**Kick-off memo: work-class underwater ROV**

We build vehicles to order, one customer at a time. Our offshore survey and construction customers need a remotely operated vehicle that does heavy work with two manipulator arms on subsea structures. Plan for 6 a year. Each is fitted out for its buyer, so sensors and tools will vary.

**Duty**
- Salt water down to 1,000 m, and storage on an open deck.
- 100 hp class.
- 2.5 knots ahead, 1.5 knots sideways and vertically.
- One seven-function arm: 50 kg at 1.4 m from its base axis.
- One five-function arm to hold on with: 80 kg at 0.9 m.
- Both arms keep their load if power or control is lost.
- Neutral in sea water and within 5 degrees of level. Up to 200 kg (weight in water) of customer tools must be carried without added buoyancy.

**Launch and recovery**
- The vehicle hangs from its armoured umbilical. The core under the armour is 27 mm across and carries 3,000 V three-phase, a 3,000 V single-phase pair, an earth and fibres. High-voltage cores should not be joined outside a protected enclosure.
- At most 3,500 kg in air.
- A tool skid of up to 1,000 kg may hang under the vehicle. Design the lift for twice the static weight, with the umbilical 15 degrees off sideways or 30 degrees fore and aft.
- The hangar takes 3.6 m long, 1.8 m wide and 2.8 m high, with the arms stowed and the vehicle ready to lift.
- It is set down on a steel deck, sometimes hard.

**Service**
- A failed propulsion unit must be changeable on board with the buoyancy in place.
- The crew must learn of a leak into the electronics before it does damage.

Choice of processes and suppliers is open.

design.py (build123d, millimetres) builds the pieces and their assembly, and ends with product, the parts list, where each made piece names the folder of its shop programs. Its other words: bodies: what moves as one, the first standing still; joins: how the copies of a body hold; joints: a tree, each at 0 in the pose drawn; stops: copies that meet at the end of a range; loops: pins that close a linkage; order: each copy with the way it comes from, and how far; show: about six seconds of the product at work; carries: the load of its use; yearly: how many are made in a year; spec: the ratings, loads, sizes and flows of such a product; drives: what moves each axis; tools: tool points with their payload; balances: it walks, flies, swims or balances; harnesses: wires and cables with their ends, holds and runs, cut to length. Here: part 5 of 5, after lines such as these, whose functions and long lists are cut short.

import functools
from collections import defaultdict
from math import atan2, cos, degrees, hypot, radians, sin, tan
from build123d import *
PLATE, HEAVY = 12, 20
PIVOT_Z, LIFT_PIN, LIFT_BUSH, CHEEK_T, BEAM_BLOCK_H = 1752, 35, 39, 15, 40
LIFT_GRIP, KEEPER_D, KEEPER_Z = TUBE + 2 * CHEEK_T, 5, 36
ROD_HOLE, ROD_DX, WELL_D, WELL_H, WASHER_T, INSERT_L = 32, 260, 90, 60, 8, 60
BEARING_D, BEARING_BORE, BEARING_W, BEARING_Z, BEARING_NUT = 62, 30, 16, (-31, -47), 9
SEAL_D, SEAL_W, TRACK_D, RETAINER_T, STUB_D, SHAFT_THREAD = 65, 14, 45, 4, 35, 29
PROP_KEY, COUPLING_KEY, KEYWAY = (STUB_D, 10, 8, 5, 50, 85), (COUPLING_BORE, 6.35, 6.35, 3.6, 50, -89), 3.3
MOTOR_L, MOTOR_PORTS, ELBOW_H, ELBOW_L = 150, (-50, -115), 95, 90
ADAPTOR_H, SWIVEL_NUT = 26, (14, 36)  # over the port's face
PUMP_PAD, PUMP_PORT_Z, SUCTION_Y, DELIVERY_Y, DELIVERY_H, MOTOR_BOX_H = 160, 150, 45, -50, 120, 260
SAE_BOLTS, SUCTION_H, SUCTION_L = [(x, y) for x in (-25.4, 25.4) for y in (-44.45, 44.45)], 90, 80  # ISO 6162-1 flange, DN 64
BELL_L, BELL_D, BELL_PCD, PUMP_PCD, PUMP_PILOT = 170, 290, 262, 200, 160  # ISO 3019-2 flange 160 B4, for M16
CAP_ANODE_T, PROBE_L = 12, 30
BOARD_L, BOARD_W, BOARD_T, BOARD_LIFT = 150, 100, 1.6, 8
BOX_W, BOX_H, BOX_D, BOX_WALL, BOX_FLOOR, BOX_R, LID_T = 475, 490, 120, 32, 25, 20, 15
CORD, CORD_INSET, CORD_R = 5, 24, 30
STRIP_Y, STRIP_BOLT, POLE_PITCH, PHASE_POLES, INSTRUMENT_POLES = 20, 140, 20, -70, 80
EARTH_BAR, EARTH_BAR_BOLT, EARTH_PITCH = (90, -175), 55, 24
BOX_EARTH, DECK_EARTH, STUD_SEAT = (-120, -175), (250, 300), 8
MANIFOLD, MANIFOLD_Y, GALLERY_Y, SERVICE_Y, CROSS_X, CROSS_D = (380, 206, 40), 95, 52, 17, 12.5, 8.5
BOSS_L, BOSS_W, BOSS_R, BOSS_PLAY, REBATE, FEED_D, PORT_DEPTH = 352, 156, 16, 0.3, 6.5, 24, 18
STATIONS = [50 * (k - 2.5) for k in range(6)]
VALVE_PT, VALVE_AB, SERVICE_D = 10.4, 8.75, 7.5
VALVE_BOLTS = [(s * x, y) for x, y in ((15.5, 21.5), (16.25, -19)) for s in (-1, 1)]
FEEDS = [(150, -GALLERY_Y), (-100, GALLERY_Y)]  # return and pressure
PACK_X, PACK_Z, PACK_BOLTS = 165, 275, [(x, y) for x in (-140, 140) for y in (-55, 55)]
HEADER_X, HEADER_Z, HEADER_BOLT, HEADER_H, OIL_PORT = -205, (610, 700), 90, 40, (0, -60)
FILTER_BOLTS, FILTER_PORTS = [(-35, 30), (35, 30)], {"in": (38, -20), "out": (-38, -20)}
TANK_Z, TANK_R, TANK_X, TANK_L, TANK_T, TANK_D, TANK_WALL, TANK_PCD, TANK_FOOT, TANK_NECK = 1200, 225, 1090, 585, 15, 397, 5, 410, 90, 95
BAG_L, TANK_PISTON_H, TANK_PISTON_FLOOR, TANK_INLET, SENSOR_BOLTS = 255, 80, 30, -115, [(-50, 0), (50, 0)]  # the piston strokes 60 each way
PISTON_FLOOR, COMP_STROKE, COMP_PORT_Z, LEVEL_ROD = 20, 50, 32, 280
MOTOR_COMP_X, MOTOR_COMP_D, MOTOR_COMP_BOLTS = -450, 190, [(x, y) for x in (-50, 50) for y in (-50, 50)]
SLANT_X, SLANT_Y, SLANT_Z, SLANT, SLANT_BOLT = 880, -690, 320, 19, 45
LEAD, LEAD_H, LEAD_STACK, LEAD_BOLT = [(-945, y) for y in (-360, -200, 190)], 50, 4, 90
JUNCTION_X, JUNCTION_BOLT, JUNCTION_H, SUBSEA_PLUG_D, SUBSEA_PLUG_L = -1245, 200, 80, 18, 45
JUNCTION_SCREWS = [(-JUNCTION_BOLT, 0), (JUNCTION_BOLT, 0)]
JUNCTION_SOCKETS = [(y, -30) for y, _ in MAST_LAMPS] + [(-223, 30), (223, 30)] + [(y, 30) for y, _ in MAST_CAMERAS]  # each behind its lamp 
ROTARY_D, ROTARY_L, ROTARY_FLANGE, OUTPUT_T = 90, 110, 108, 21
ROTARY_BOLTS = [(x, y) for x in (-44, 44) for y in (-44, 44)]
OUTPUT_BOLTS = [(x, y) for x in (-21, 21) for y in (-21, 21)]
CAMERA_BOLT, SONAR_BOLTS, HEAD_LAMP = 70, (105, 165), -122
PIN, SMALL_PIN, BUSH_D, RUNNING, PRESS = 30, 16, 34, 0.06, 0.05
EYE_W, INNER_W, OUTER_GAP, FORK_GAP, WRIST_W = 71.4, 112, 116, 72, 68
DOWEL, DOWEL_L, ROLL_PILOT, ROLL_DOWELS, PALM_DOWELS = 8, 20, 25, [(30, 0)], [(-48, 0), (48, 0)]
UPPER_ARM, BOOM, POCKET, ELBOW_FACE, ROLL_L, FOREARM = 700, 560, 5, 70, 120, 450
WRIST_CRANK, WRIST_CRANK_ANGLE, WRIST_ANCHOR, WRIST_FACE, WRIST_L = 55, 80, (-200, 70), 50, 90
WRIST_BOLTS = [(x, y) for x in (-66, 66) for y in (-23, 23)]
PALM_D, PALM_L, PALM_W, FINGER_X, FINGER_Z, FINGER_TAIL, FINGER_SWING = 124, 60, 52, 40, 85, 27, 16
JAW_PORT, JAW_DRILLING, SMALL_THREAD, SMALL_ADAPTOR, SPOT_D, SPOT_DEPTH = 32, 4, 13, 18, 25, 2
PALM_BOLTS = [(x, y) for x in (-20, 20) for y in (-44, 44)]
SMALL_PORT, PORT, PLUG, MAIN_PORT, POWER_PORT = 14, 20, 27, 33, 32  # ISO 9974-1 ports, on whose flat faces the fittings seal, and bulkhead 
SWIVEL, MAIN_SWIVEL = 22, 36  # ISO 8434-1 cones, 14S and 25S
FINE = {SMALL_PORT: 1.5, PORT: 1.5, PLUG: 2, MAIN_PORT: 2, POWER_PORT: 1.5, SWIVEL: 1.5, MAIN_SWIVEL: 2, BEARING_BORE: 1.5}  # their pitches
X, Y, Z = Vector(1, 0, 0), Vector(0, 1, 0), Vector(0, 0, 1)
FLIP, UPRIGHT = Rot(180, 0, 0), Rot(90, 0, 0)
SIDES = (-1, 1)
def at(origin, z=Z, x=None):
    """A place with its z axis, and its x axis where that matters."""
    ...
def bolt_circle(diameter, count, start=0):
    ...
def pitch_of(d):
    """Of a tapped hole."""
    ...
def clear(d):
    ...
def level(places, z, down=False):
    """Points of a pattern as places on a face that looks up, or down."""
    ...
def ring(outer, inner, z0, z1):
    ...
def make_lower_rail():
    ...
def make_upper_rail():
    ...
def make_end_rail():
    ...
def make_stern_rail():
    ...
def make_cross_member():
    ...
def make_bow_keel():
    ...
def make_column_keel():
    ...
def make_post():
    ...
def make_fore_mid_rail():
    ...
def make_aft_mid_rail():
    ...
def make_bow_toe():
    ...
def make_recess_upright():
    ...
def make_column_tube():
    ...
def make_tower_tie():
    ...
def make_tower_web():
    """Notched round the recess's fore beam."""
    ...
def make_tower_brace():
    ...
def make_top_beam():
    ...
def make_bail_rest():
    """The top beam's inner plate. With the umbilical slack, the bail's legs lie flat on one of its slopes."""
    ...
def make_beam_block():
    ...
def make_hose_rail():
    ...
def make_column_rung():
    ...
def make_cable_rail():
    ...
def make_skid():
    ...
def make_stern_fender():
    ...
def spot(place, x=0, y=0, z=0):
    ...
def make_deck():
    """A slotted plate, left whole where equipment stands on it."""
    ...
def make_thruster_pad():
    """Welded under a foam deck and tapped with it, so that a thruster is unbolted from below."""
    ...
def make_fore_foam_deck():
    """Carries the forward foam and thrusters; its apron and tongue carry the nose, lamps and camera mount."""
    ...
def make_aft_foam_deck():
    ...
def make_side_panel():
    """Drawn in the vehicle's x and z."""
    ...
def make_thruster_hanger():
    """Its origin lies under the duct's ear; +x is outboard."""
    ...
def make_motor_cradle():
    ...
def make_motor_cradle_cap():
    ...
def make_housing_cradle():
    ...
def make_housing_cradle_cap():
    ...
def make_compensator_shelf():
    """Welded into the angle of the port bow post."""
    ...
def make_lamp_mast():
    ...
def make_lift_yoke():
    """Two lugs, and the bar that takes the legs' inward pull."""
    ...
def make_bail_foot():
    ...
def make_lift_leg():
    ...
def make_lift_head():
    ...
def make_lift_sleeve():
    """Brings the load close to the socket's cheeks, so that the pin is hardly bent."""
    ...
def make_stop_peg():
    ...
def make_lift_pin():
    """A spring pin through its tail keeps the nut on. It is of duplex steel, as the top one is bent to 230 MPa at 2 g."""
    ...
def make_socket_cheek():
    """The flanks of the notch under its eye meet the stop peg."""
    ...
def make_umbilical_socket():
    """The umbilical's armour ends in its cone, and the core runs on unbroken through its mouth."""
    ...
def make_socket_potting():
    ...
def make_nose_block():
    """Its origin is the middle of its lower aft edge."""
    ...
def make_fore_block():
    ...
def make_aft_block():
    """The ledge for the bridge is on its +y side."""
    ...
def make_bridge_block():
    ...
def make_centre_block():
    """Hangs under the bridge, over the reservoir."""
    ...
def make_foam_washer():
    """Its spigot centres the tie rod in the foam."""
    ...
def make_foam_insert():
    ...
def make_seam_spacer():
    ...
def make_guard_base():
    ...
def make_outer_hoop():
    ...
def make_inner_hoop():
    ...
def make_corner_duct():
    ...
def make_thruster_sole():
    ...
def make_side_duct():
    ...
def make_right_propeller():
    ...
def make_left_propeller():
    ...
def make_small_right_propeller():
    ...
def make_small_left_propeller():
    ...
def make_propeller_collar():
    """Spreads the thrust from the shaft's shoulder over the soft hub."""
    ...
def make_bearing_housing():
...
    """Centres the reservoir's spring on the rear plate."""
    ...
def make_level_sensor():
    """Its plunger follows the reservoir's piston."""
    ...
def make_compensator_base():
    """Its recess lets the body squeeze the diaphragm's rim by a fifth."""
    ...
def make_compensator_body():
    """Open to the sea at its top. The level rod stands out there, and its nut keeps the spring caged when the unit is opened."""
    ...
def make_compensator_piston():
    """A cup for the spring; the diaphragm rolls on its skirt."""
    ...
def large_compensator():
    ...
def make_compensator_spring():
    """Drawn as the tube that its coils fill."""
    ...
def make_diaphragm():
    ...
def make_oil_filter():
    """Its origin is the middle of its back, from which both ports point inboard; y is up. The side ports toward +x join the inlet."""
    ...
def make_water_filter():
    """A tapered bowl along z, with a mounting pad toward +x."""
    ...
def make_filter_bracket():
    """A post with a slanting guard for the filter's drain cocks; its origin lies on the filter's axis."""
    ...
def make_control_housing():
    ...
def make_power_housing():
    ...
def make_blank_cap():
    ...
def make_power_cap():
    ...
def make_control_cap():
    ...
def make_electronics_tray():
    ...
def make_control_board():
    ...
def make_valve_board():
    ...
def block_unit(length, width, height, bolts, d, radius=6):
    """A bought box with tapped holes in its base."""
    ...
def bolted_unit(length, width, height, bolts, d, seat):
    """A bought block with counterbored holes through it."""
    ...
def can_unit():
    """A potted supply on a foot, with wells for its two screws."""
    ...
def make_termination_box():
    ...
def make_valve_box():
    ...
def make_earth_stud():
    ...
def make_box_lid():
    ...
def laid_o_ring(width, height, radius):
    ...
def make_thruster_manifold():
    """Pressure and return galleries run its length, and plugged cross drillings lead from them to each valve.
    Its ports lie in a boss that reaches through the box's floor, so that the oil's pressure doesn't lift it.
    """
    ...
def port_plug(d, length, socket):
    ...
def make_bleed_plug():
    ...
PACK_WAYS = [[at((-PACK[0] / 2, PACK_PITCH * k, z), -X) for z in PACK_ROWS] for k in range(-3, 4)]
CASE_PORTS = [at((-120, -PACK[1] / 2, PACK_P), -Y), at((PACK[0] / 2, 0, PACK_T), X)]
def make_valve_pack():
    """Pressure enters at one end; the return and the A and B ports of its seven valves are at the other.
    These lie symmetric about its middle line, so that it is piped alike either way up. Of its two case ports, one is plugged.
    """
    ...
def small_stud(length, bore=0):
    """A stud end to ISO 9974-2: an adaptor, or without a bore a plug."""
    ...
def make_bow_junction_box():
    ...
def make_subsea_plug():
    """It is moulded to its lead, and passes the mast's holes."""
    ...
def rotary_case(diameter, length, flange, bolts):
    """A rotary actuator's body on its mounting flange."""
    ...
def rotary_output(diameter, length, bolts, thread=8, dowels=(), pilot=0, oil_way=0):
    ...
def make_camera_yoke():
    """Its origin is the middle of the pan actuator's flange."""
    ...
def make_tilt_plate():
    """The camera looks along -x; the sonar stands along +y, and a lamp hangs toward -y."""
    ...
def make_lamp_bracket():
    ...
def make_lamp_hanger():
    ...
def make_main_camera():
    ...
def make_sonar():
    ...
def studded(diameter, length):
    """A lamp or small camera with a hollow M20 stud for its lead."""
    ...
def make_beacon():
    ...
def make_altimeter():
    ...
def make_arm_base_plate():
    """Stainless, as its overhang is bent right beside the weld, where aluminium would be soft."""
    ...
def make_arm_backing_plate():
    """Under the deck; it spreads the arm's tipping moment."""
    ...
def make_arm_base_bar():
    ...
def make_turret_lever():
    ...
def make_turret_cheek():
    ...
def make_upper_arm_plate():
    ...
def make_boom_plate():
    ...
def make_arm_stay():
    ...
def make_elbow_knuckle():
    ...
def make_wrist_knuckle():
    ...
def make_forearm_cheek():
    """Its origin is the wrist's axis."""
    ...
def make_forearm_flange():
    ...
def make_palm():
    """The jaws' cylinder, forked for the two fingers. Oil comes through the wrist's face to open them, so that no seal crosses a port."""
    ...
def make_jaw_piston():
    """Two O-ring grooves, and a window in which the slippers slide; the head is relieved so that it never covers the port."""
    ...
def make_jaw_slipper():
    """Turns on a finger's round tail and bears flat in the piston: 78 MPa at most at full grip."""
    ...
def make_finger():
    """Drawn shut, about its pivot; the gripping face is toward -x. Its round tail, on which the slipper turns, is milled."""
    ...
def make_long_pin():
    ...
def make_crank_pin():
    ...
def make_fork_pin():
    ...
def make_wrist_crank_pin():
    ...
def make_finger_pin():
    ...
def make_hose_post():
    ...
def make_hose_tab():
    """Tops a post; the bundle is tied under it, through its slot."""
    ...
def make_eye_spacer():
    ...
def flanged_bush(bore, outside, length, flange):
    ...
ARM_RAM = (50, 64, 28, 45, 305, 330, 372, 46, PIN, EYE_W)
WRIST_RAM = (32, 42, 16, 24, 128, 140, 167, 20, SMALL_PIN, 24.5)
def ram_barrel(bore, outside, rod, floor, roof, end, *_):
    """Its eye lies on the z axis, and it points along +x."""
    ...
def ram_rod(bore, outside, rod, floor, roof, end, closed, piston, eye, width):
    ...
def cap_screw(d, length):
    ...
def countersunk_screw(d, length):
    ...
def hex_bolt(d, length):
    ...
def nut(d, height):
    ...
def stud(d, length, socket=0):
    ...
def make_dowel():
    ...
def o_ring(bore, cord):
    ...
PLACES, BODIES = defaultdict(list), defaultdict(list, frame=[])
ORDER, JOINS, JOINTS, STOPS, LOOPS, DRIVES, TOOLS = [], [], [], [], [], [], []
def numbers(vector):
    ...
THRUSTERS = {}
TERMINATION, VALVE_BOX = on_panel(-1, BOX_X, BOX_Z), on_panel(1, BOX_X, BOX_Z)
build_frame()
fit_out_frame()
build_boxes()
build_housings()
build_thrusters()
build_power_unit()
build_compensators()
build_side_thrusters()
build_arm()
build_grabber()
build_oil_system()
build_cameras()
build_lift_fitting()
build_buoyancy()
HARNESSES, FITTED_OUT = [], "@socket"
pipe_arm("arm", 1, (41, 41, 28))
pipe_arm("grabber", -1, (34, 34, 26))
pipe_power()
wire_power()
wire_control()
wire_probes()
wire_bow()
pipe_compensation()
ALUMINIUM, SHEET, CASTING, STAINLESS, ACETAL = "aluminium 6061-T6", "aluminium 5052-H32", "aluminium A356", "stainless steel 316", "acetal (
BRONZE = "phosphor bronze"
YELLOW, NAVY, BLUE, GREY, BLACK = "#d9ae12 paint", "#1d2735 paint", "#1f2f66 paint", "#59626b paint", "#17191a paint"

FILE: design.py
ANODISED, UNDYED = "#1b1d1f anodised", "#77745f anodised"

BEARING = "stainless angular-contact ball bearing 7206, 30x62x16, matched for back-to-back pairs"
CORNER_MOTOR = "hydraulic axial-piston motor 56 cc, 207 bar, swash plate, flange ISO 3019-1 101-4, shaft 25-1"
SIDE_MOTOR = "hydraulic axial-piston motor 23 cc, 207 bar, swash plate, flange ISO 3019-1 101-4, shaft 25-1"
MAIN_MOTOR = "oil-filled subsea induction motor 75 kW, 3000 V, 1780 rpm, with bleed and drain plugs"
PUMP = "pressure-compensated piston pump 110 cc, 207 bar, with relief valve and tooling pump"
BELLOWS = "reservoir bellows 26 l, NBR, with bonded ports and 1 bar relief and bleed valve, filled with oil"
COMPENSATOR = "spring compensator 2.7 l, 0.7 bar, with relief valve, fill coupling and level rod"
VALVE_PACK = "seven-way proportional valve pack with motor spools, port reliefs, pilot-operated check valves on the middle three ways, controller, and a water probe at either long side, 24 V, RS-485, 210 bar"
CAMERA_DRIVE = "oil-filled rotary actuator 24 V, worm gear, 30 N m, with potentiometer"
ROLL_DRIVE = "hydraulic vane actuator 270 degrees, 340 N m at 207 bar, with oil swivel, slip ring and resolver"
WRIST_DRIVE = "hydraulic orbital wrist motor 200 N m, with oil swivel and resolver"
ARM_CYLINDER = "hydraulic cylinder, bore 50, stroke 214, 207 bar, with two adjustable vented overcentre valves (check and relief) and position encoder"
WRIST_CYLINDER = "hydraulic cylinder, bore 32, stroke 84, 207 bar, with two adjustable vented overcentre valves (check and relief) and position encoder"


def made(folder, material, finish, **words):
    return {"folder": folder, "material": material, "finish": finish, **words}


def bought(name, grams, finish="stainless steel", **words):
    return {"bought": name, "grams": grams, "finish": finish, **words}


def a4(name):
    """Class A4-80, set with thread lock in tapped holes; the long hexagon bolts have plain shanks (ISO 4014)."""
    return {"bought": name, "material": STAINLESS, "finish": "stainless steel"}


def seal(name):
    return {"bought": name, "material": "rubber NBR"}


def male(d, pitch, z0, z1):
    return [{"male": True, "d": d, "pitch": pitch, "from": [0, 0, z0], "to": [0, 0, z1]}]


def female(d, places, depth):
    return [{"male": False, "d": d, "pitch": pitch_of(d), "from": numbers(p.position), "to": numbers(spot(p, z=-depth))} for p in places]


def stem(d):
    return male(d, FINE[d], 0, -14)


def adaptor_ends(d, swivel):
    return stem(d) + male(swivel, FINE[swivel], 10, ADAPTOR_H)


def swivel_nut(d):
    return female(d, [Pos(0, 0, SWIVEL_NUT[0]) * FLIP], ADAPTOR_H - SWIVEL_NUT[0])


def copies(piece, shape):
    return [place * shape for place in PLACES[piece]]


STEM, NIPPLE, LAMP_STUD = stem(PORT), male(10, 1.5, 0, -9), male(20, 2.5, 0, -28)
SMALL_STUD = male(SMALL_PORT, FINE[SMALL_PORT], 0, 1 - SMALL_THREAD)
BEACON_THREADS = female(5, level([(-60, 0), (60, 0)], 0, True), 12)
COMPENSATOR_THREADS = female(8, level(MOTOR_COMP_BOLTS, 0, True), 18)
PACK_THREADS = female(10, level(PACK_BOLTS, 0, True), 22) + female(10, CASE_PORTS, 12) + female(SMALL_PORT, sum(PACK_WAYS, []), SMALL_THREAD)
TRAY_SCREWS = [(0, -35), (0, 35)]
JUNCTION_THREADS = female(8, level(JUNCTION_SCREWS, 0, True), 17.6) + female(SMALL_PORT, level(JUNCTION_SOCKETS, JUNCTION_H), SMALL_THREAD)


def gallery_flow(s):
    """From the manifold's pressure (1) or return (-1) port to the farthest valve."""
    mouth = lambda x, y, z: numbers(spot(VALVE_BOX, x, MANIFOLD_Y + y, BOX_FLOOR + z))
    return {"of": "oil", "bar": 207 if s > 0 else 10, "in": mouth(*FEEDS[s > 0], 3), "out": mouth(s * (STATIONS[-1] - VALVE_PT), 0, MANIFOLD[2] - 3), "bore": 6}


def running(turns):
    return {name: 360 * turns for name in (*THRUSTERS, "pump drive")}


SHOW = [
    {"move": {**running(1), "camera tilt": -35, "arm base": 15, "arm shoulder": -10, "arm elbow": 45, "arm wrist bend": 42, "grabber base": 45}, "seconds": 1.5},
    {"move": {**running(2), "camera pan": 20, "arm base": 40, "arm shoulder": -25, "arm elbow": 85, "arm wrist bend": 67, "arm jaws": 7,
              "grabber base": 85, "grabber shoulder": 20, "grabber wrist bend": -65, "grabber jaws": 7}, "seconds": 1.5},
    {"move": {**running(3), "arm forearm roll": 45, "arm jaws": -6, "grabber wrist spin": 90, "grabber jaws": -6}, "seconds": 1.5},
    {"move": {**running(4), "camera pan": -10, "camera tilt": -15, "arm wrist spin": 270}, "seconds": 1.5},
]

if __name__ == "__main__":
    assembly = Compound(children=[
        *copies("Nose block", make_nose_block()),  # Nose block
        *copies("Fore block", make_fore_block()),  # Fore block
        *copies("Aft block", make_aft_block()),  # Aft block
        *copies("Bridge block", make_bridge_block()),  # Bridge block
        *copies("Centre block", make_centre_block()),  # Centre block
        *copies("Lower rail", make_lower_rail()),  # Lower rail
        *copies("Upper rail", make_upper_rail()),  # Upper rail
        *copies("End rail", make_end_rail()),  # End rail
        *copies("Stern rail", make_stern_rail()),  # Stern rail
        *copies("Cross member", make_cross_member()),  # Cross member
        *copies("Bow keel", make_bow_keel()),  # Bow keel
        *copies("Column keel", make_column_keel()),  # Column keel
        *copies("Post", make_post()),  # Post
        *copies("Fore mid rail", make_fore_mid_rail()),  # Fore mid rail
        *copies("Aft mid rail", make_aft_mid_rail()),  # Aft mid rail
        *copies("Bow toe", make_bow_toe()),  # Bow toe
        *copies("Recess upright", make_recess_upright()),  # Recess upright
        *copies("Column tube", make_column_tube()),  # Column tube
        *copies("Tower web", make_tower_web()),  # Tower web
        *copies("Tower brace", make_tower_brace()),  # Tower brace
        *copies("Tower tie", make_tower_tie()),  # Tower tie
        *copies("Top beam", make_top_beam()),  # Top beam
        *copies("Bail rest", make_bail_rest()),  # Bail rest
        *copies("Beam block", make_beam_block()),  # Beam block
        *copies("Fore foam deck", make_fore_foam_deck()),  # Fore foam deck
        *copies("Aft foam deck", make_aft_foam_deck()),  # Aft foam deck
        *copies("Thruster hanger", make_thruster_hanger()),  # Thruster hanger
        *copies("Thruster pad", make_thruster_pad()),  # Thruster pad
        *copies("Lamp mast", make_lamp_mast()),  # Lamp mast
        *copies("Lift yoke", make_lift_yoke()),  # Lift yoke
        *copies("Hose rail", make_hose_rail()),  # Hose rail
        *copies("Column rung", make_column_rung()),  # Column rung
        *copies("Cable rail", make_cable_rail()),  # Cable rail
        *copies("Deck", make_deck()),  # Deck
        *copies("Side panel", make_side_panel()),  # Side panel
        *copies("Motor cradle", make_motor_cradle()),  # Motor cradle
        *copies("Housing cradle", make_housing_cradle()),  # Housing cradle
        *copies("Compensator shelf", make_compensator_shelf()),  # Compensator shelf
        *copies("Motor cradle cap", make_motor_cradle_cap()),  # Motor cradle cap
        *copies("Housing cradle cap", make_housing_cradle_cap()),  # Housing cradle cap
        *copies("Bell housing", make_bell_housing()),  # Bell housing
        *copies("Control housing", make_control_housing()),  # Control housing
        *copies("Power housing", make_power_housing()),  # Power housing
        *copies("Blank cap", make_blank_cap()),  # Blank cap
        *copies("Power cap", make_power_cap()),  # Power cap
        *copies("Control cap", make_control_cap()),  # Control cap
        *copies("Termination box", make_termination_box()),  # Termination box
        *copies("Valve box", make_valve_box()),  # Valve box
        *copies("Box lid", make_box_lid()),  # Box lid
        *copies("Compensator base", make_compensator_base()),  # Compensator base
        *copies("Tilt plate", make_tilt_plate()),  # Tilt plate
        *copies("Arm base plate", make_arm_base_plate()),  # Arm base plate
        *copies("Arm backing plate", make_arm_backing_plate()),  # Arm backing plate
        *copies("Upper arm plate", make_upper_arm_plate()),  # Upper arm plate
        *copies("Boom plate", make_boom_plate()),  # Boom plate
        *copies("Arm stay", make_arm_stay()),  # Arm stay
        *copies("Elbow knuckle", make_elbow_knuckle()),  # Elbow knuckle
        *copies("Wrist knuckle", make_wrist_knuckle()),  # Wrist knuckle
        *copies("Forearm cheek", make_forearm_cheek()),  # Forearm cheek
        *copies("Forearm flange", make_forearm_flange()),  # Forearm flange
        *copies("Palm", make_palm()),  # Palm
        *copies("Hose post", make_hose_post()),  # Hose post
        *copies("Thruster manifold", make_thruster_manifold()),  # Thruster manifold
        *copies("Arm base bar", make_arm_base_bar()),  # Arm base bar
        *copies("Turret cheek", make_turret_cheek()),  # Turret cheek
        *copies("Turret lever", make_turret_lever()),  # Turret lever
        *copies("Reservoir rear plate", make_reservoir_rear_plate()),  # Reservoir rear plate
        *copies("Reservoir shell", make_reservoir_shell()),  # Reservoir shell
        *copies("Reservoir piston", make_reservoir_piston()),  # Reservoir piston
        *copies("Reservoir spring", make_reservoir_spring()),  # Reservoir spring
        *copies("Spring guide", make_spring_guide()),  # Spring guide
        *copies("Filter bracket", make_filter_bracket()),  # Filter bracket
        *copies("Stern fender", make_stern_fender()),  # Stern fender
        *copies("Skid", make_skid()),  # Skid
        *copies("Bearing housing", make_bearing_housing()),  # Bearing housing
        *copies("Bearing spacer", make_bearing_spacer()),  # Bearing spacer
        *copies("Seal retainer", make_seal_retainer()),  # Seal retainer
        *copies("Thruster sole", make_thruster_sole()),  # Thruster sole
        *copies("Hose tab", make_hose_tab()),  # Hose tab
        *copies("Lift leg", make_lift_leg()),  # Lift leg
        *copies("Lift head", make_lift_head()),  # Lift head
        *copies("Lift sleeve", make_lift_sleeve()),  # Lift sleeve
        *copies("Lift pin", make_lift_pin()),  # Lift pin
        *copies("Stop peg", make_stop_peg()),  # Stop peg
        *copies("Bail foot", make_bail_foot()),  # Bail foot
        *copies("Socket cheek", make_socket_cheek()),  # Socket cheek
        *copies("Guard base", make_guard_base()),  # Guard base
        *copies("Outer hoop", make_outer_hoop()),  # Outer hoop
        *copies("Inner hoop", make_inner_hoop()),  # Inner hoop
        *copies("Propeller shaft", make_propeller_shaft()),  # Propeller shaft
        *copies("Propeller collar", make_propeller_collar()),  # Propeller collar
        *copies("Shaft coupling", make_shaft_coupling()),  # Shaft coupling
        *copies("Finger", make_finger()),  # Finger
        *copies("Long pin", make_long_pin()),  # Long pin
        *copies("Crank pin", make_crank_pin()),  # Crank pin
        *copies("Fork pin", make_fork_pin()),  # Fork pin
        *copies("Wrist crank pin", make_wrist_crank_pin()),  # Wrist crank pin
        *copies("Foam washer", make_foam_washer()),  # Foam washer
        *copies("Jaw piston", make_jaw_piston()),  # Jaw piston
        *copies("Jaw slipper", make_jaw_slipper()),  # Jaw slipper
        *copies("Finger pin", make_finger_pin()),  # Finger pin
        *copies("Umbilical socket", make_umbilical_socket()),  # Umbilical socket
        *copies("Foam insert", make_foam_insert()),  # Foam insert
        *copies("Reservoir front plate", make_reservoir_front_plate()),  # Reservoir front plate
        *copies("Seam spacer", make_seam_spacer()),  # Seam spacer
        *copies("Eye spacer", make_eye_spacer()),  # Eye spacer
        *copies("Compensator piston", make_compensator_piston()),  # Compensator piston
        *copies("Compensator body", make_compensator_body()),  # Compensator body
        *copies("Compensator spring", make_compensator_spring()),  # Compensator spring
        *copies("Electronics tray", make_electronics_tray()),  # Electronics tray
        *copies("Camera yoke", make_camera_yoke()),  # Camera yoke
        *copies("Lamp bracket", make_lamp_bracket()),  # Lamp bracket
        *copies("Lamp hanger", make_lamp_hanger()),  # Lamp hanger
        *copies("Control board", make_control_board()),  # Control board
        *copies("Valve board", make_valve_board()),  # Valve board
        *copies("Corner duct", make_corner_duct()),  # Corner duct
        *copies("Side duct", make_side_duct()),  # Side duct
        *copies("Right propeller", make_right_propeller()),  # Right propeller
        *copies("Left propeller", make_left_propeller()),  # Left propeller
        *copies("Small right propeller", make_small_right_propeller()),  # Small right propeller
        *copies("Small left propeller", make_small_left_propeller()),  # Small left propeller
        *copies("Bearing outer ring", ring(BEARING_D, 43.2, 0, BEARING_W)),  # Bearing outer ring
        *copies("Bearing inner ring", ring(42.6, BEARING_BORE, 0, BEARING_W)),  # Bearing inner ring
        *copies("Bearing nut", make_bearing_nut()),  # Bearing nut
        *copies("Shaft seal", ring(SEAL_D + 0.25, TRACK_D, 0, SEAL_W)),  # Shaft seal
        *copies("Propeller key", key(*PROP_KEY)),  # Propeller key
        *copies("Coupling key", key(*COUPLING_KEY)),  # Coupling key
        *copies("Propeller washer", ring(60, 21, 0, 4)),  # Propeller washer
        *copies("Corner thruster motor", thruster_motor(SIDE_DRAIN)),  # Corner thruster motor
        *copies("Corner thruster motor shaft", make_thruster_motor_shaft()),  # Corner thruster motor shaft
        *copies("Side thruster motor", thruster_motor(END_DRAIN)),  # Side thruster motor
        *copies("Side thruster motor shaft", make_thruster_motor_shaft()),  # Side thruster motor shaft
        *copies("Port elbow", port_elbow(PORT, SWIVEL, ELBOW_H)),  # Port elbow
        *copies("Delivery elbow", port_elbow(MAIN_PORT, MAIN_SWIVEL, DELIVERY_H)),  # Delivery elbow
        *copies("Port adaptor", port_adaptor(PORT, SWIVEL)),  # Port adaptor
        *copies("Delivery adaptor", port_adaptor(MAIN_PORT, MAIN_SWIVEL)),  # Delivery adaptor
        *copies("Blanking plug", small_stud(8)),  # Blanking plug
        *copies("Suction elbow", make_suction_elbow()),  # Suction elbow
        *copies("Drain valve", stem_fitting(48, 115)),  # Drain valve
        *copies("Hose adaptor", stem_fitting(24, 30)),  # Hose adaptor
        *copies("Small adaptor", small_stud(SMALL_ADAPTOR, 5)),  # Small adaptor
        *copies("Main adaptor", stem_fitting(38, 35, MAIN_PORT)),  # Main adaptor
        *copies("Hose nipple", small_fitting(10, 15)),  # Hose nipple
        *copies("Relief valve", small_fitting(13, 26)),  # Relief valve
        *copies("Fill coupling", small_fitting(12, 28)),  # Fill coupling
        *copies("Bulkhead connector", stem_fitting(25, 35)),  # Bulkhead connector
        *copies("Power penetrator", stem_fitting(44, 70)),  # Power penetrator
        *copies("Main penetrator", stem_fitting(56, 80, POWER_PORT)),  # Main penetrator
        *copies("Fibre penetrator", stem_fitting(25, 35)),  # Fibre penetrator
        *copies("Depth sensor", stem_fitting(30, 60)),  # Depth sensor
        *copies("Water probe", stem_fitting(25, PROBE_L)),  # Water probe
        *copies("Housing vent", stem_fitting(25, 22)),  # Housing vent
        *copies("Electric motor", make_electric_motor()),  # Electric motor
        *copies("Electric motor shaft", keyed_shaft(48.03, 14, 599.8, 80)),  # Electric motor shaft
        *copies("Pump coupling", make_pump_coupling()),  # Pump coupling
        *copies("Pump", make_pump()),  # Pump
        *copies("Pump shaft", keyed_shaft(40.03, 12, 149.8, 80)),  # Pump shaft
        *copies("Bladder", make_bladder()),  # Bladder
        *copies("Bladder port", make_bladder_port()),  # Bladder port
        *copies("Level sensor", make_level_sensor()),  # Level sensor
        *copies("Diaphragm", make_diaphragm()),  # Diaphragm
        *copies("Motor compensator", large_compensator()),  # Motor compensator
        *copies("Box compensator", large_compensator()),  # Box compensator
        *copies("Oil filter", make_oil_filter()),  # Oil filter
        *copies("Water filter", make_water_filter()),  # Water filter
        *copies("Valve pack", make_valve_pack()),  # Valve pack

        *copies("Header block", bolted_unit(200, 40, HEADER_H, [(-HEADER_BOLT, 0), (HEADER_BOLT, 0)], 8, HEADER_H - 21)),  # Header block
        *copies("Servo valve", bolted_unit(46, 98, 48, VALVE_BOLTS, 5, 12)),  # Servo valve
        *copies("Terminal strip", bolted_unit(300, 50, 45, [(-STRIP_BOLT, 0), (STRIP_BOLT, 0)], 5, 10)),  # Terminal strip
        *copies("Earth bar", bolted_unit(130, 16, 20, [(-EARTH_BAR_BOLT, 0), (EARTH_BAR_BOLT, 0)], 5, 10)),  # Earth bar
        *copies("Transformer", can_unit()),  # Transformer
        *copies("Power supply", can_unit()),  # Power supply
        *copies("Fibre multiplexer", block_unit(100, 100, 40, TRAY_SCREWS, 5)),  # Fibre multiplexer
        *copies("Gyro", block_unit(90, 90, 85, TRAY_SCREWS, 5)),  # Gyro
        *copies("Board spacer", ring(6, 3.2, 0, BOARD_LIFT)),  # Board spacer
        *copies("Bow junction box", make_bow_junction_box()),  # Bow junction box
        *copies("Subsea plug", make_subsea_plug()),  # Subsea plug
        *copies("Lamp", studded(92, 110)),  # Lamp
        *copies("Pilot camera", studded(80, 135)),  # Pilot camera
        *copies("Main camera", make_main_camera()),  # Main camera
        *copies("Sonar", make_sonar()),  # Sonar
        *copies("Altimeter", make_altimeter()),  # Altimeter
        *copies("Recovery flasher", make_beacon()),  # Recovery flasher
        *copies("Locating beacon", make_beacon()),  # Locating beacon
        *copies("Anode", bolted_unit(140, 50, 25, [(0, 0)], 8, 13)),  # Anode
        *copies("Cap anode", ring(80, clear(8), 0, CAP_ANODE_T)),  # Cap anode
        *copies("Trim weight", bolted_unit(280, 150, LEAD_H, [(-LEAD_BOLT, 0), (LEAD_BOLT, 0)], 10, LEAD_H - PLATE)),  # Trim weight
        *copies("Camera actuator", rotary_case(ROTARY_D, ROTARY_L, (ROTARY_FLANGE, ROTARY_FLANGE), ROTARY_BOLTS)),  # Camera actuator
        *copies("Camera actuator output", rotary_output(80, ROTARY_L, OUTPUT_BOLTS)),  # Camera actuator output
        *copies("Roll actuator", rotary_case(106, ROLL_L, (ROTARY_FLANGE, ROTARY_FLANGE), ROTARY_BOLTS)),  # Roll actuator
        *copies("Roll actuator output", rotary_output(100, ROLL_L, OUTPUT_BOLTS, 10, ROLL_DOWELS, pilot=ROLL_PILOT)),  # Roll actuator output
        *copies("Wrist motor", rotary_case(ROTARY_D, WRIST_L, (152, WRIST_W), WRIST_BOLTS)),  # Wrist motor
        *copies("Wrist motor output", rotary_output(PALM_D, WRIST_L, PALM_BOLTS, 10, PALM_DOWELS, oil_way=4)),  # Wrist motor output
        *copies("Arm cylinder", ram_barrel(*ARM_RAM)),  # Arm cylinder
        *copies("Arm cylinder rod", ram_rod(*ARM_RAM)),  # Arm cylinder rod
        *copies("Wrist cylinder", ram_barrel(*WRIST_RAM)),  # Wrist cylinder
        *copies("Wrist cylinder rod", ram_rod(*WRIST_RAM)),  # Wrist cylinder rod
        *copies("Pivot bush", flanged_bush(PIN, BUSH_D, 21, 1.5)),  # Pivot bush
        *copies("Lift bush", flanged_bush(LIFT_PIN, LIFT_BUSH, 26, 2)),  # Lift bush
        *copies("Keeper pin", stud(KEEPER_D + PRESS, 36)),  # Keeper pin
        *copies("Socket potting", make_socket_potting()),  # Socket potting
        *copies("Gallery plug", port_plug(PLUG, 14, 12)),  # Gallery plug
        *copies("Small plug", port_plug(10, 9, 5)),  # Small plug
        *copies("Bleed plug", make_bleed_plug()),  # Bleed plug
        *copies("Earth stud", make_earth_stud()),  # Earth stud
        *copies("Manifold seal", laid_o_ring(BOSS_L + REBATE, BOSS_W + REBATE, BOSS_R + REBATE / 2)),  # Manifold seal
        *copies("Lid seal", laid_o_ring(BOX_W - 2 * CORD_INSET, BOX_H - 2 * CORD_INSET, CORD_R)),  # Lid seal
        *copies("Cap O-ring", o_ring(232, 5)),  # Cap O-ring
        *copies("Motor O-ring", o_ring(102, 2.5)),  # Motor O-ring
        *copies("Bell O-ring", o_ring(160, 3)),  # Bell O-ring
        *copies("Palm O-ring", o_ring(60, 2.5)),  # Palm O-ring
        *copies("Piston O-ring", o_ring(51, 3)),  # Piston O-ring
        *copies("Rod O-ring", o_ring(35, 3)),  # Rod O-ring
        *copies("Tie rod", stud(16, 850)),  # Tie rod
        *copies("Nose rod", stud(16, 710)),  # Nose rod
        *copies("Bridge rod", stud(16, 250)),  # Bridge rod
        *copies("Reservoir rod", stud(12, 635)),  # Reservoir rod
        *copies("Level rod", stud(8, LEVEL_ROD)),  # Level rod
        *copies("Washer M12", ring(24, 13, 0, 2.5)),  # Washer M12
        *copies("Washer M16", ring(30, 17, 0, 3)),  # Washer M16
        *copies("Washer M24", ring(44, 25, 0, 4)),  # Washer M24
        *copies("Set screw M5x8", stud(5, 8, 2.5)),  # Set screw M5x8
        *copies("Dowel", make_dowel()),  # Dowel
        *copies("Lock nut M8", nut(8, 9.2)),  # Lock nut M8
        *copies("Lock nut M10", nut(10, 11.4)),  # Lock nut M10
        *copies("Lock nut M24", nut(24, 28.7)),  # Lock nut M24
        *copies("Lock nut M12", nut(12, 14.4)),  # Lock nut M12
        *copies("Lock nut M16", nut(16, 19.6)),  # Lock nut M16
        *copies("Lock nut M20", nut(20, 24)),  # Lock nut M20
        *copies("Thin nut M20", nut(20, 10)),  # Thin nut M20
        *copies("Pin nut M24, thread lock", nut(24, 21.5)),  # Pin nut M24, thread lock
        *copies("Cap screw M3x16", cap_screw(3, 16)),  # Cap screw M3x16
        *copies("Cap screw M5x14", cap_screw(5, 14)),  # Cap screw M5x14
        *copies("Cap screw M5x20", cap_screw(5, 20)),  # Cap screw M5x20
        *copies("Cap screw M8x20", cap_screw(8, 20)),  # Cap screw M8x20
        *copies("Cap screw M8x25", cap_screw(8, 25)),  # Cap screw M8x25
        *copies("Cap screw M8x30", cap_screw(8, 30)),  # Cap screw M8x30
        *copies("Cap screw M8x35", cap_screw(8, 35)),  # Cap screw M8x35
        *copies("Cap screw M8x40", cap_screw(8, 40)),  # Cap screw M8x40
        *copies("Cap screw M8x50", cap_screw(8, 50)),  # Cap screw M8x50
        *copies("Cap screw M8x90", cap_screw(8, 90)),  # Cap screw M8x90
        *copies("Cap screw M10x30", cap_screw(10, 30)),  # Cap screw M10x30
        *copies("Cap screw M10x45", cap_screw(10, 45)),  # Cap screw M10x45
        *copies("Cap screw M10x75", cap_screw(10, 75)),  # Cap screw M10x75
        *copies("Cap screw M10x200", cap_screw(10, 200)),  # Cap screw M10x200
        *copies("Cap screw M12x35", cap_screw(12, 35)),  # Cap screw M12x35
        *copies("Cap screw M12x40", cap_screw(12, 40)),  # Cap screw M12x40
        *copies("Cap screw M12x50", cap_screw(12, 50)),  # Cap screw M12x50
        *copies("Cap screw M12x80", cap_screw(12, 80)),  # Cap screw M12x80
        *copies("Cap screw M12x100", cap_screw(12, 100)),  # Cap screw M12x100
        *copies("Cap screw M16x50", cap_screw(16, 50)),  # Cap screw M16x50
        *copies("Countersunk screw M5x16", countersunk_screw(5, 16)),  # Countersunk screw M5x16
        *copies("Countersunk screw M8x25", countersunk_screw(8, 25)),  # Countersunk screw M8x25
        *copies("Countersunk screw M8x90", countersunk_screw(8, 90)),  # Countersunk screw M8x90
        *copies("Countersunk screw M8x110", countersunk_screw(8, 110)),  # Countersunk screw M8x110
        *copies("Countersunk screw M12x35", countersunk_screw(12, 35)),  # Countersunk screw M12x35
        *copies("Hex bolt M12x35", hex_bolt(12, 35)),  # Hex bolt M12x35
        *copies("Hex bolt M16x30", hex_bolt(16, 30)),  # Hex bolt M16x30
        *copies("Hex bolt M16x75", hex_bolt(16, 75)),  # Hex bolt M16x75
        *copies("Hex bolt M16x210", hex_bolt(16, 210)),  # Hex bolt M16x210
        *copies("Hex bolt M24x80", hex_bolt(24, 80)),  # Hex bolt M24x80
    ])

product = {
    "name": "Work-class underwater ROV",
    "yearly": 6,
    "pieces": {
        "Nose block": made("nose_block", "foam", YELLOW),
        "Fore block": made("fore_block", "foam", YELLOW),
        "Aft block": made("aft_block", "foam", YELLOW),
        "Bridge block": made("bridge_block", "foam", YELLOW),
        "Centre block": made("centre_block", "foam", YELLOW),
        "Lower rail": made("lower_rail", ALUMINIUM, NAVY),
        "Upper rail": made("upper_rail", ALUMINIUM, NAVY),
        "End rail": made("end_rail", ALUMINIUM, NAVY),
        "Stern rail": made("stern_rail", ALUMINIUM, NAVY),
        "Cross member": made("cross_member", ALUMINIUM, NAVY),
        "Bow keel": made("bow_keel", ALUMINIUM, NAVY),
        "Column keel": made("column_keel", ALUMINIUM, NAVY),
        "Post": made("post", ALUMINIUM, NAVY),
        "Fore mid rail": made("fore_mid_rail", ALUMINIUM, NAVY),
        "Aft mid rail": made("aft_mid_rail", ALUMINIUM, NAVY),
        "Bow toe": made("bow_toe", ALUMINIUM, NAVY),
        "Recess upright": made("recess_upright", ALUMINIUM, NAVY),
        "Column tube": made("column_tube", ALUMINIUM, NAVY),
        "Tower web": made("tower_web", ALUMINIUM, NAVY),
        "Tower brace": made("tower_brace", ALUMINIUM, NAVY),
        "Tower tie": made("tower_tie", ALUMINIUM, NAVY),
        "Top beam": made("top_beam", ALUMINIUM, NAVY),
        "Bail rest": made("bail_rest", ALUMINIUM, NAVY),
        "Beam block": made("beam_block", ALUMINIUM, NAVY),
        "Fore foam deck": made("fore_foam_deck", ALUMINIUM, NAVY),
        "Aft foam deck": made("aft_foam_deck", ALUMINIUM, NAVY),
        "Thruster hanger": made("thruster_hanger", ALUMINIUM, NAVY),
        "Thruster pad": made("thruster_pad", ALUMINIUM, NAVY),
        "Lamp mast": made("lamp_mast", ALUMINIUM, NAVY),
        "Lift yoke": made("lift_yoke", STAINLESS, "stainless steel"),
        "Hose rail": made("hose_rail", ALUMINIUM, NAVY),
        "Column rung": made("column_rung", ALUMINIUM, NAVY),
        "Cable rail": made("cable_rail", ALUMINIUM, NAVY),
        "Deck": made("deck", ALUMINIUM, BLACK),
        "Side panel": made("side_panel", ALUMINIUM, BLACK),
        "Motor cradle": made("motor_cradle", ALUMINIUM, BLACK),
        "Housing cradle": made("housing_cradle", ALUMINIUM, BLACK),
        "Compensator shelf": made("compensator_shelf", ALUMINIUM, BLACK),
        "Motor cradle cap": made("motor_cradle_cap", ALUMINIUM, ANODISED),
        "Housing cradle cap": made("housing_cradle_cap", ALUMINIUM, ANODISED),
        "Bell housing": made("bell_housing", ALUMINIUM, ANODISED),
        "Control housing": made("control_housing", ALUMINIUM, ANODISED),
        "Power housing": made("power_housing", ALUMINIUM, ANODISED),
        "Blank cap": made("blank_cap", ALUMINIUM, ANODISED),
        "Power cap": made("power_cap", ALUMINIUM, ANODISED),
        "Control cap": made("control_cap", ALUMINIUM, ANODISED),
        "Termination box": made("termination_box", ALUMINIUM, ANODISED),
        "Valve box": made("valve_box", ALUMINIUM, ANODISED),
        "Box lid": made("box_lid", ALUMINIUM, ANODISED),
        "Compensator base": made("compensator_base", ALUMINIUM, ANODISED),
        "Tilt plate": made("tilt_plate", ALUMINIUM, ANODISED),
        "Arm base plate": made("arm_base_plate", STAINLESS, BLACK),
        "Arm backing plate": made("arm_backing_plate", STAINLESS, BLACK),
        "Upper arm plate": made("upper_arm_plate", ALUMINIUM, ANODISED),
        "Boom plate": made("boom_plate", ALUMINIUM, ANODISED),
        "Arm stay": made("arm_stay", ALUMINIUM, ANODISED),
        "Elbow knuckle": made("elbow_knuckle", ALUMINIUM, ANODISED),
        "Wrist knuckle": made("wrist_knuckle", ALUMINIUM, ANODISED),
        "Forearm cheek": made("forearm_cheek", ALUMINIUM, ANODISED),
        "Forearm flange": made("forearm_flange", ALUMINIUM, ANODISED),
        "Palm": made("palm", ALUMINIUM, ANODISED),
        "Hose post": made("hose_post", ALUMINIUM, ANODISED),
        "Thruster manifold": made("thruster_manifold", ALUMINIUM, UNDYED),
        "Arm base bar": made("arm_base_bar", STAINLESS, BLACK),
        "Turret cheek": made("turret_cheek", ALUMINIUM, UNDYED),
        "Turret lever": made("turret_lever", ALUMINIUM, UNDYED),
        "Reservoir rear plate": made("reservoir_rear_plate", ALUMINIUM, GREY),
        "Reservoir shell": made("reservoir_shell", ALUMINIUM, GREY),
        "Reservoir piston": made("reservoir_piston", ACETAL, "black plastic"),
        "Reservoir spring": made("reservoir_spring", STAINLESS, "stainless steel"),
        "Spring guide": made("spring_guide", ALUMINIUM, ANODISED),
        "Filter bracket": made("filter_bracket", ALUMINIUM, "#8c8f80 paint"),
        "Stern fender": made("stern_fender", ALUMINIUM, "#aab6bf paint"),
        "Skid": made("skid", "HDPE", "black plastic"),
        "Bearing housing": made("bearing_housing", ALUMINIUM, BLUE),
        "Bearing spacer": made("bearing_spacer", ALUMINIUM, "aluminium"),
        "Seal retainer": made("seal_retainer", ALUMINIUM, ANODISED),
        "Thruster sole": made("thruster_sole", ALUMINIUM, ANODISED),
        "Hose tab": made("hose_tab", STAINLESS, "stainless steel"),
        "Lift leg": made("lift_leg", STAINLESS, "stainless steel"),
        "Lift head": made("lift_head", STAINLESS, "stainless steel"),
        "Lift sleeve": made("lift_sleeve", STAINLESS, "stainless steel"),
        "Lift pin": made("lift_pin", "stainless steel 2205", "stainless steel"),
        "Stop peg": made("stop_peg", STAINLESS, "stainless steel"),
        "Bail foot": made("bail_foot", STAINLESS, "stainless steel"),
        "Socket cheek": made("socket_cheek", STAINLESS, "stainless steel"),
        "Guard base": made("guard_base", STAINLESS, "stainless steel"),
        "Outer hoop": made("outer_hoop", STAINLESS, "stainless steel"),
        "Inner hoop": made("inner_hoop", STAINLESS, "stainless steel"),
        "Propeller shaft": made("propeller_shaft", STAINLESS, "stainless steel"),
        "Propeller collar": made("propeller_collar", STAINLESS, "stainless steel"),
        "Shaft coupling": made("shaft_coupling", STAINLESS, "stainless steel"),
        "Finger": made("finger", STAINLESS, "stainless steel"),
        "Long pin": made("long_pin", STAINLESS, "stainless steel"),
        "Crank pin": made("crank_pin", STAINLESS, "stainless steel"),
        "Fork pin": made("fork_pin", STAINLESS, "stainless steel"),
        "Wrist crank pin": made("wrist_crank_pin", STAINLESS, "stainless steel"),
        "Foam washer": made("foam_washer", STAINLESS, "stainless steel"),
        "Jaw piston": made("jaw_piston", STAINLESS, "stainless steel"),
        "Jaw slipper": made("jaw_slipper", BRONZE, "bronze"),
        "Finger pin": made("finger_pin", BRONZE, "bronze"),
        "Umbilical socket": made("umbilical_socket", STAINLESS, YELLOW),
        "Foam insert": made("foam_insert", STAINLESS, "stainless steel", threads=female(16, [Pos()], INSERT_L)),
        "Reservoir front plate": made("reservoir_front_plate", ALUMINIUM, GREY, threads=female(12, level(bolt_circle(TANK_PCD, 6), TANK_T), TANK_T)),
        "Seam spacer": made("seam_spacer", ACETAL, "black plastic"),
        "Eye spacer": made("eye_spacer", ACETAL, "black plastic"),
        "Compensator piston": made("compensator_piston", ACETAL, "black plastic"),
        "Compensator body": made("compensator_body", ACETAL, "#b4b9c2 plastic"),
        "Compensator spring": made("compensator_spring", STAINLESS, "stainless steel"),
        "Electronics tray": made("electronics_tray", SHEET, "aluminium"),
        "Camera yoke": made("camera_yoke", SHEET, ANODISED),
        "Lamp bracket": made("lamp_bracket", SHEET, ANODISED),
        "Lamp hanger": made("lamp_hanger", SHEET, ANODISED),
        "Control board": made("control_board", "FR4", "green plastic"),
        "Valve board": made("valve_board", "FR4", "green plastic"),
        "Corner duct": made("corner_duct", CASTING, BLACK),
        "Side duct": made("side_duct", CASTING, GREY),
        "Right propeller": made("right_propeller", CASTING, "#b0b4ae paint"),
        "Left propeller": made("left_propeller", CASTING, "#b0b4ae paint"),
        "Small right propeller": made("small_right_propeller", CASTING, "#b0b4ae paint"),
        "Small left propeller": made("small_left_propeller", CASTING, "#b0b4ae paint"),
        "Bearing outer ring": bought(BEARING, 125),
        "Bearing inner ring": bought(BEARING, 75),
        "Bearing nut": bought("stainless self-locking bearing nut M30x1.5, 45x9, A4", 50, material=STAINLESS, threads=female(BEARING_BORE, [Pos(0, 0, BEARING_NUT)], BEARING_NUT)),
        "Shaft seal": bought("double lip shaft seal 45x65x14, PTFE and NBR", 50, "black rubber", material="rubber NBR"),
        "Propeller key": bought("parallel key DIN 6885 A 10x8x50, A4", 30, material=STAINLESS),
        "Coupling key": bought("parallel key BS 46, 6.35x6.35x50, round ends, A4", 16, material=STAINLESS),
        "Propeller washer": bought("large washer ISO 7093 20, A4", 78, material=STAINLESS),
        "Corner thruster motor": bought(CORNER_MOTOR, 9500, BLUE, threads=female(PORT, [*OIL_PORTS, SIDE_DRAIN], 18)),
        "Corner thruster motor shaft": bought(CORNER_MOTOR, 2000, "steel"),
        "Side thruster motor": bought(SIDE_MOTOR, 8000, BLACK, threads=female(PORT, [*OIL_PORTS, END_DRAIN], 18)),
        "Side thruster motor shaft": bought(SIDE_MOTOR, 2000, "steel"),
        "Port elbow": bought("swept hose elbow with swivel nut M22x1.5, ISO 8434-1, 316", 220, threads=swivel_nut(SWIVEL)),
        "Delivery elbow": bought("swept hose elbow with swivel nut M36x2, ISO 8434-1, 316", 680, threads=swivel_nut(MAIN_SWIVEL)),
        "Port adaptor": bought("stud adaptor M20x1.5 with seal to M22x1.5, ISO 8434-1, 316", 80, threads=adaptor_ends(PORT, SWIVEL)),
        "Delivery adaptor": bought("stud adaptor M33x2 with seal to M36x2, ISO 8434-1, 316", 230, threads=adaptor_ends(MAIN_PORT, MAIN_SWIVEL)),
        "Blanking plug": bought("blanking plug M14x1.5 with face seal, ISO 9974-2, 316", 30, threads=SMALL_STUD),
        "Suction elbow": bought("flanged hose elbow ISO 6162-1 DN 64 with seal, 316", 1900),
        "Drain valve": bought("case drain relief valve M20x1.5, 2 bar, 316", 900, threads=STEM),
        "Small adaptor": bought("hose adaptor M14x1.5 with face seal, ISO 9974-2, 316", 35, threads=SMALL_STUD),
        "Hose adaptor": bought("hose adaptor M20x1.5, 316", 90, threads=STEM),
        "Main adaptor": bought("hose adaptor M33x2, 316", 240, threads=stem(MAIN_PORT)),
        "Hose nipple": bought("hose nipple M10, 316, set with thread sealant", 18, threads=NIPPLE),
        "Relief valve": bought("relief valve M10, opens at 1 bar, 316, set with thread sealant", 30, threads=NIPPLE),
        "Fill coupling": bought("self-sealing fill coupling M10, 316, set with thread sealant", 30, threads=NIPPLE),
        "Bulkhead connector": bought("subsea bulkhead connector M20x1.5, 600 V, with moulded lead", 130, threads=STEM),
        "Power penetrator": bought("subsea penetrator M20x1.5, 3.3 kV 30 A", 600, threads=STEM),
        "Main penetrator": bought("subsea penetrator M32x1.5, bore 23, 3.3 kV 30 A", 1100, threads=stem(POWER_PORT)),
        "Fibre penetrator": bought("subsea optical penetrator M20x1.5 with moulded lead", 130, threads=STEM),
        "Depth sensor": bought("depth sensor 160 bar, M20x1.5", 250, threads=STEM),
        "Water probe": bought("two-electrode water probe M20x1.5, 1,000 m, with moulded lead", 110, threads=STEM),
        "Housing vent": bought("subsea pressure relief valve M20x1.5, opens outward at 0.7 bar, with vacuum-test port, 316", 100, threads=STEM),
        "Electric motor": bought(MAIN_MOTOR, 270000, BLACK, threads=female(12, level(bolt_circle(BELL_PCD, 6), 0), 24)),
        "Electric motor shaft": bought(MAIN_MOTOR, 10000, "steel"),
        "Pump coupling": bought("jaw coupling, keyed bores 48 and 40 H7, 685 N m", 7000, "steel"),
        "Pump": bought(PUMP, 78000, "#3c4246 paint", threads=female(12, PUMP_INLET_BOLTS, 20) + female(MAIN_PORT, PUMP_PORTS[1:], PORT_DEPTH)),
        "Pump shaft": bought(PUMP, 2300, "steel"),
        "Bladder": bought(BELLOWS, 27000, "black rubber", material="rubber NBR"),
        "Bladder port": bought(BELLOWS, 1700, material=STAINLESS, threads=female(12, level(SAE_BOLTS, -TANK_T), 18)),
        "Level sensor": bought("reservoir volume and temperature sensor with plunger, dial and guard", 3300, BLACK, threads=female(8, level(SENSOR_BOLTS, 0, True), 18)),
        "Diaphragm": bought("rolling diaphragm 112 bore, 92 piston, fabric and NBR", 80, "black rubber", material="rubber NBR"),
        "Motor compensator": bought(COMPENSATOR, 11000, BLACK, threads=COMPENSATOR_THREADS),
        "Box compensator": bought(COMPENSATOR, 11000, BLACK, threads=COMPENSATOR_THREADS),
        "Oil filter": bought("hydraulic filter 10 micron, 250 bar, 200 l/min", 11000, BLACK, threads=female(10, level(FILTER_BOLTS, 0, True), 22)),
        "Water filter": bought("water-absorbing oil filter with 1 bar bypass", 12000, "#8b959c paint", threads=female(10, [at((67, 0, s * SLANT_BOLT), X) for s in SIDES], 28)),
        "Valve pack": bought(VALVE_PACK, 22000, BLACK, threads=PACK_THREADS),
        "Header block": bought("six-port header manifold, anodised, 210 bar", 750, BLACK),
        "Servo valve": bought("servo valve ISO 4401-03, 75 l/min, 210 bar, two coils 180 ohm 0.1 A, with port seals", 1100, "aluminium"),
        "Terminal strip": bought("feed-through terminal strip 3.3 kV 40 A", 700, "white plastic"),
        "Earth bar": bought("tinned brass earth bar, four ways", 300, "tin"),
        "Transformer": bought("potted transformer 3000 V to 230 V, 2 kVA, with fuses", 22000, "black plastic"),
        "Power supply": bought("potted power supply 230 V to 24 V 40 A, fused outputs", 7000, "aluminium"),
        "Fibre multiplexer": bought("fibre multiplexer, 6 video and 8 isolated RS-485 channels, 24 V 12 W", 450, "aluminium", threads=female(5, level(TRAY_SCREWS, 0, True), 11)),
        "Gyro": bought("fibre-optic gyro and attitude sensor, 24 V 8 W", 750, "aluminium", threads=female(5, level(TRAY_SCREWS, 0, True), 11)),
        "Board spacer": bought("nylon spacer 3.2x6x8", 0.2, "white plastic", material="PA6"),
        "Bow junction box": bought("oil-filled junction box with lamp dimmers, water probe at its floor, nine subsea sockets and four moulded penetrators, 1,000 m", 9000, BLACK, threads=JUNCTION_THREADS),
        "Subsea plug": bought("moulded neoprene wet-mate plug, 8 contacts, 300 bar, with locking sleeve", 30, BLACK, threads=SMALL_STUD),
        "Lamp": bought("subsea lamp 24 V 50 W, 1,000 m", 900, BLACK, threads=LAMP_STUD),
        "Pilot camera": bought("subsea low-light camera 24 V 5 W, 1,000 m", 900, BLACK, threads=LAMP_STUD),
        "Main camera": bought("subsea colour zoom camera 24 V 12 W, 1,000 m", 5500, BLACK, threads=female(8, [at((74, 0, s * CAMERA_BOLT), X) for s in SIDES], 18)),
        "Sonar": bought("scanning sonar head, 250 m range, 24 V 15 W", 3200, "#454b48 paint", threads=female(8, [at((74, 0, z), X) for z in SONAR_BOLTS], 18)),
        "Altimeter": bought("acoustic altimeter 24 V 3 W", 1100, BLACK),
        "Recovery flasher": bought("self-contained xenon recovery flasher", 3000, "#3c4246 paint", threads=BEACON_THREADS),
        "Locating beacon": bought("self-contained acoustic locating beacon", 3000, "#3c4246 paint", threads=BEACON_THREADS),
        "Anode": bought("zinc anode 1.2 kg", 1200, "zinc", material="zinc"),
        "Cap anode": bought("zinc disc anode 0.4 kg", 420, "zinc", material="zinc"),
        "Trim weight": bought("coated lead trim weight 23 kg", 23000, "#3c4246 paint"),
        "Camera actuator": bought(CAMERA_DRIVE, 1900, BLACK),
        "Camera actuator output": bought(CAMERA_DRIVE, 600, threads=female(8, level(OUTPUT_BOLTS, ROTARY_L + OUTPUT_T), 19)),
        "Roll actuator": bought(ROLL_DRIVE, 4000, BLACK),
        "Roll actuator output": bought(ROLL_DRIVE, 1400, threads=female(10, level(OUTPUT_BOLTS, ROLL_L + OUTPUT_T), 19)),
        "Wrist motor": bought(WRIST_DRIVE, 2800, BLACK),
        "Wrist motor output": bought(WRIST_DRIVE, 1200, threads=female(10, level(PALM_BOLTS, WRIST_L + OUTPUT_T), 19)),
        "Arm cylinder": bought(ARM_CYLINDER, 4200, BLACK),
        "Arm cylinder rod": bought(ARM_CYLINDER, 2400, "chrome"),
        "Wrist cylinder": bought(WRIST_CYLINDER, 1300, BLACK),
        "Wrist cylinder rod": bought(WRIST_CYLINDER, 350, "chrome"),
        "Pivot bush": bought("flanged composite plain bearing 30x34x21, flange 42x1.5", 18, "black plastic"),
        "Lift bush": bought("flanged composite plain bearing 35x39x26, flange 47x2", 26, "black plastic"),
        "Keeper pin": bought("spring pin ISO 8752 5x36, A4", 4, material=STAINLESS),
        "Socket potting": bought("socketing resin, poured round the umbilical's armour", 200, "grey plastic"),
        "Gallery plug": bought("port plug M27x2 with seal, ISO 9974-4, 316", 80, threads=stem(PLUG)),
        "Small plug": bought("port plug M10, 316, set with thread sealant", 9, threads=NIPPLE),
        "Bleed plug": bought("hexagon bleed and drain plug M20x1.5 with seal, 316", 85, threads=STEM),
        "Earth stud": bought("earth stud M8, A4", 27, material=STAINLESS, threads=male(8, 1.25, 0, -11) + male(8, 1.25, STUD_SEAT, STUD_SEAT + 16)),
        "Manifold seal": bought("O-ring 315x5, NBR", 24, "black rubber", material="rubber NBR"),
        "Lid seal": bought("O-ring 530x5, NBR", 40, "black rubber", material="rubber NBR"),
        "Cap O-ring": seal("ORING 232x5"),
        "Motor O-ring": seal("ORING 102x2.5"),
        "Bell O-ring": seal("ORING 160x3"),
        "Palm O-ring": seal("ORING 60x2.5"),
        "Piston O-ring": seal("ORING 51x3"),
        "Rod O-ring": seal("ORING 35x3"),
        "Tie rod": a4("ROD M16x850"),
        "Nose rod": a4("ROD M16x710"),
        "Bridge rod": a4("ROD M16x250"),
        "Reservoir rod": a4("ROD M12x635"),
        "Level rod": a4("ROD M8x280"),
        "Washer M12": a4("ISO7089 M12"),
        "Washer M16": a4("ISO7089 M16"),
        "Washer M24": a4("ISO7089 M24"),
        "Set screw M5x8": a4("ISO4026 M5x8"),
        "Dowel": a4("ISO2338 8x20"),
        "Lock nut M8": a4("ISO7040 M8"),
        "Lock nut M10": a4("ISO7040 M10"),
        "Lock nut M24": a4("ISO7040 M24"),
        "Lock nut M12": a4("ISO7040 M12"),
        "Lock nut M16": a4("ISO7040 M16"),
        "Lock nut M20": a4("ISO7040 M20"),
        "Thin nut M20": a4("ISO4035 M20"),
        "Pin nut M24, thread lock": a4("ISO4032 M24"),
        "Cap screw M3x16": a4("ISO4762 M3x16"),
        "Cap screw M5x14": a4("ISO4762 M5x14"),
        "Cap screw M5x20": a4("ISO4762 M5x20"),
        "Cap screw M8x20": a4("ISO4762 M8x20"),
        "Cap screw M8x25": a4("ISO4762 M8x25"),
        "Cap screw M8x30": a4("ISO4762 M8x30"),
        "Cap screw M8x35": a4("ISO4762 M8x35"),
        "Cap screw M8x40": a4("ISO4762 M8x40"),
        "Cap screw M8x50": a4("ISO4762 M8x50"),
        "Cap screw M8x90": a4("ISO4762 M8x90"),
        "Cap screw M10x30": a4("ISO4762 M10x30"),
        "Cap screw M10x45": a4("ISO4762 M10x45"),
        "Cap screw M10x75": a4("ISO4762 M10x75"),
        "Cap screw M10x200": a4("ISO4762 M10x200"),
        "Cap screw M12x35": a4("ISO4762 M12x35"),
        "Cap screw M12x40": a4("ISO4762 M12x40"),
        "Cap screw M12x50": a4("ISO4762 M12x50"),
        "Cap screw M12x80": a4("ISO4762 M12x80"),
        "Cap screw M12x100": a4("ISO4762 M12x100"),
        "Cap screw M16x50": a4("ISO4762 M16x50"),
        "Countersunk screw M5x16": a4("ISO10642 M5x16"),
        "Countersunk screw M8x25": a4("ISO10642 M8x25"),
        "Countersunk screw M8x90": a4("ISO10642 M8x90"),
        "Countersunk screw M8x110": a4("ISO10642 M8x110"),
        "Countersunk screw M12x35": a4("ISO10642 M12x35"),
        "Hex bolt M12x35": a4("ISO4017 M12x35"),
        "Hex bolt M16x30": a4("ISO4017 M16x30"),
        "Hex bolt M16x75": a4("ISO4017 M16x75"),
        "Hex bolt M16x210": a4("ISO4017 M16x210"),
        "Hex bolt M24x80": a4("ISO4017 M24x80"),
    },
    "bodies": dict(BODIES),
    "joins": JOINS,
    "joints": JOINTS,
    "stops": STOPS,
    "loops": LOOPS,
    "drives": DRIVES,
    "tools": TOOLS,
    "balances": True,  # it swims
    "harnesses": HARNESSES,
    "order": ORDER,
    "show": SHOW,
    "carries": [{"on": ["Deck-1"], "newtons": 2000}],
    "spec": {"grams": 2900000, "depth_m": 1000, "watts": 77000, "bar": 207, "use": "subsea, salt water, outdoor", "flows": [gallery_flow(s) for s in SIDES]},
}
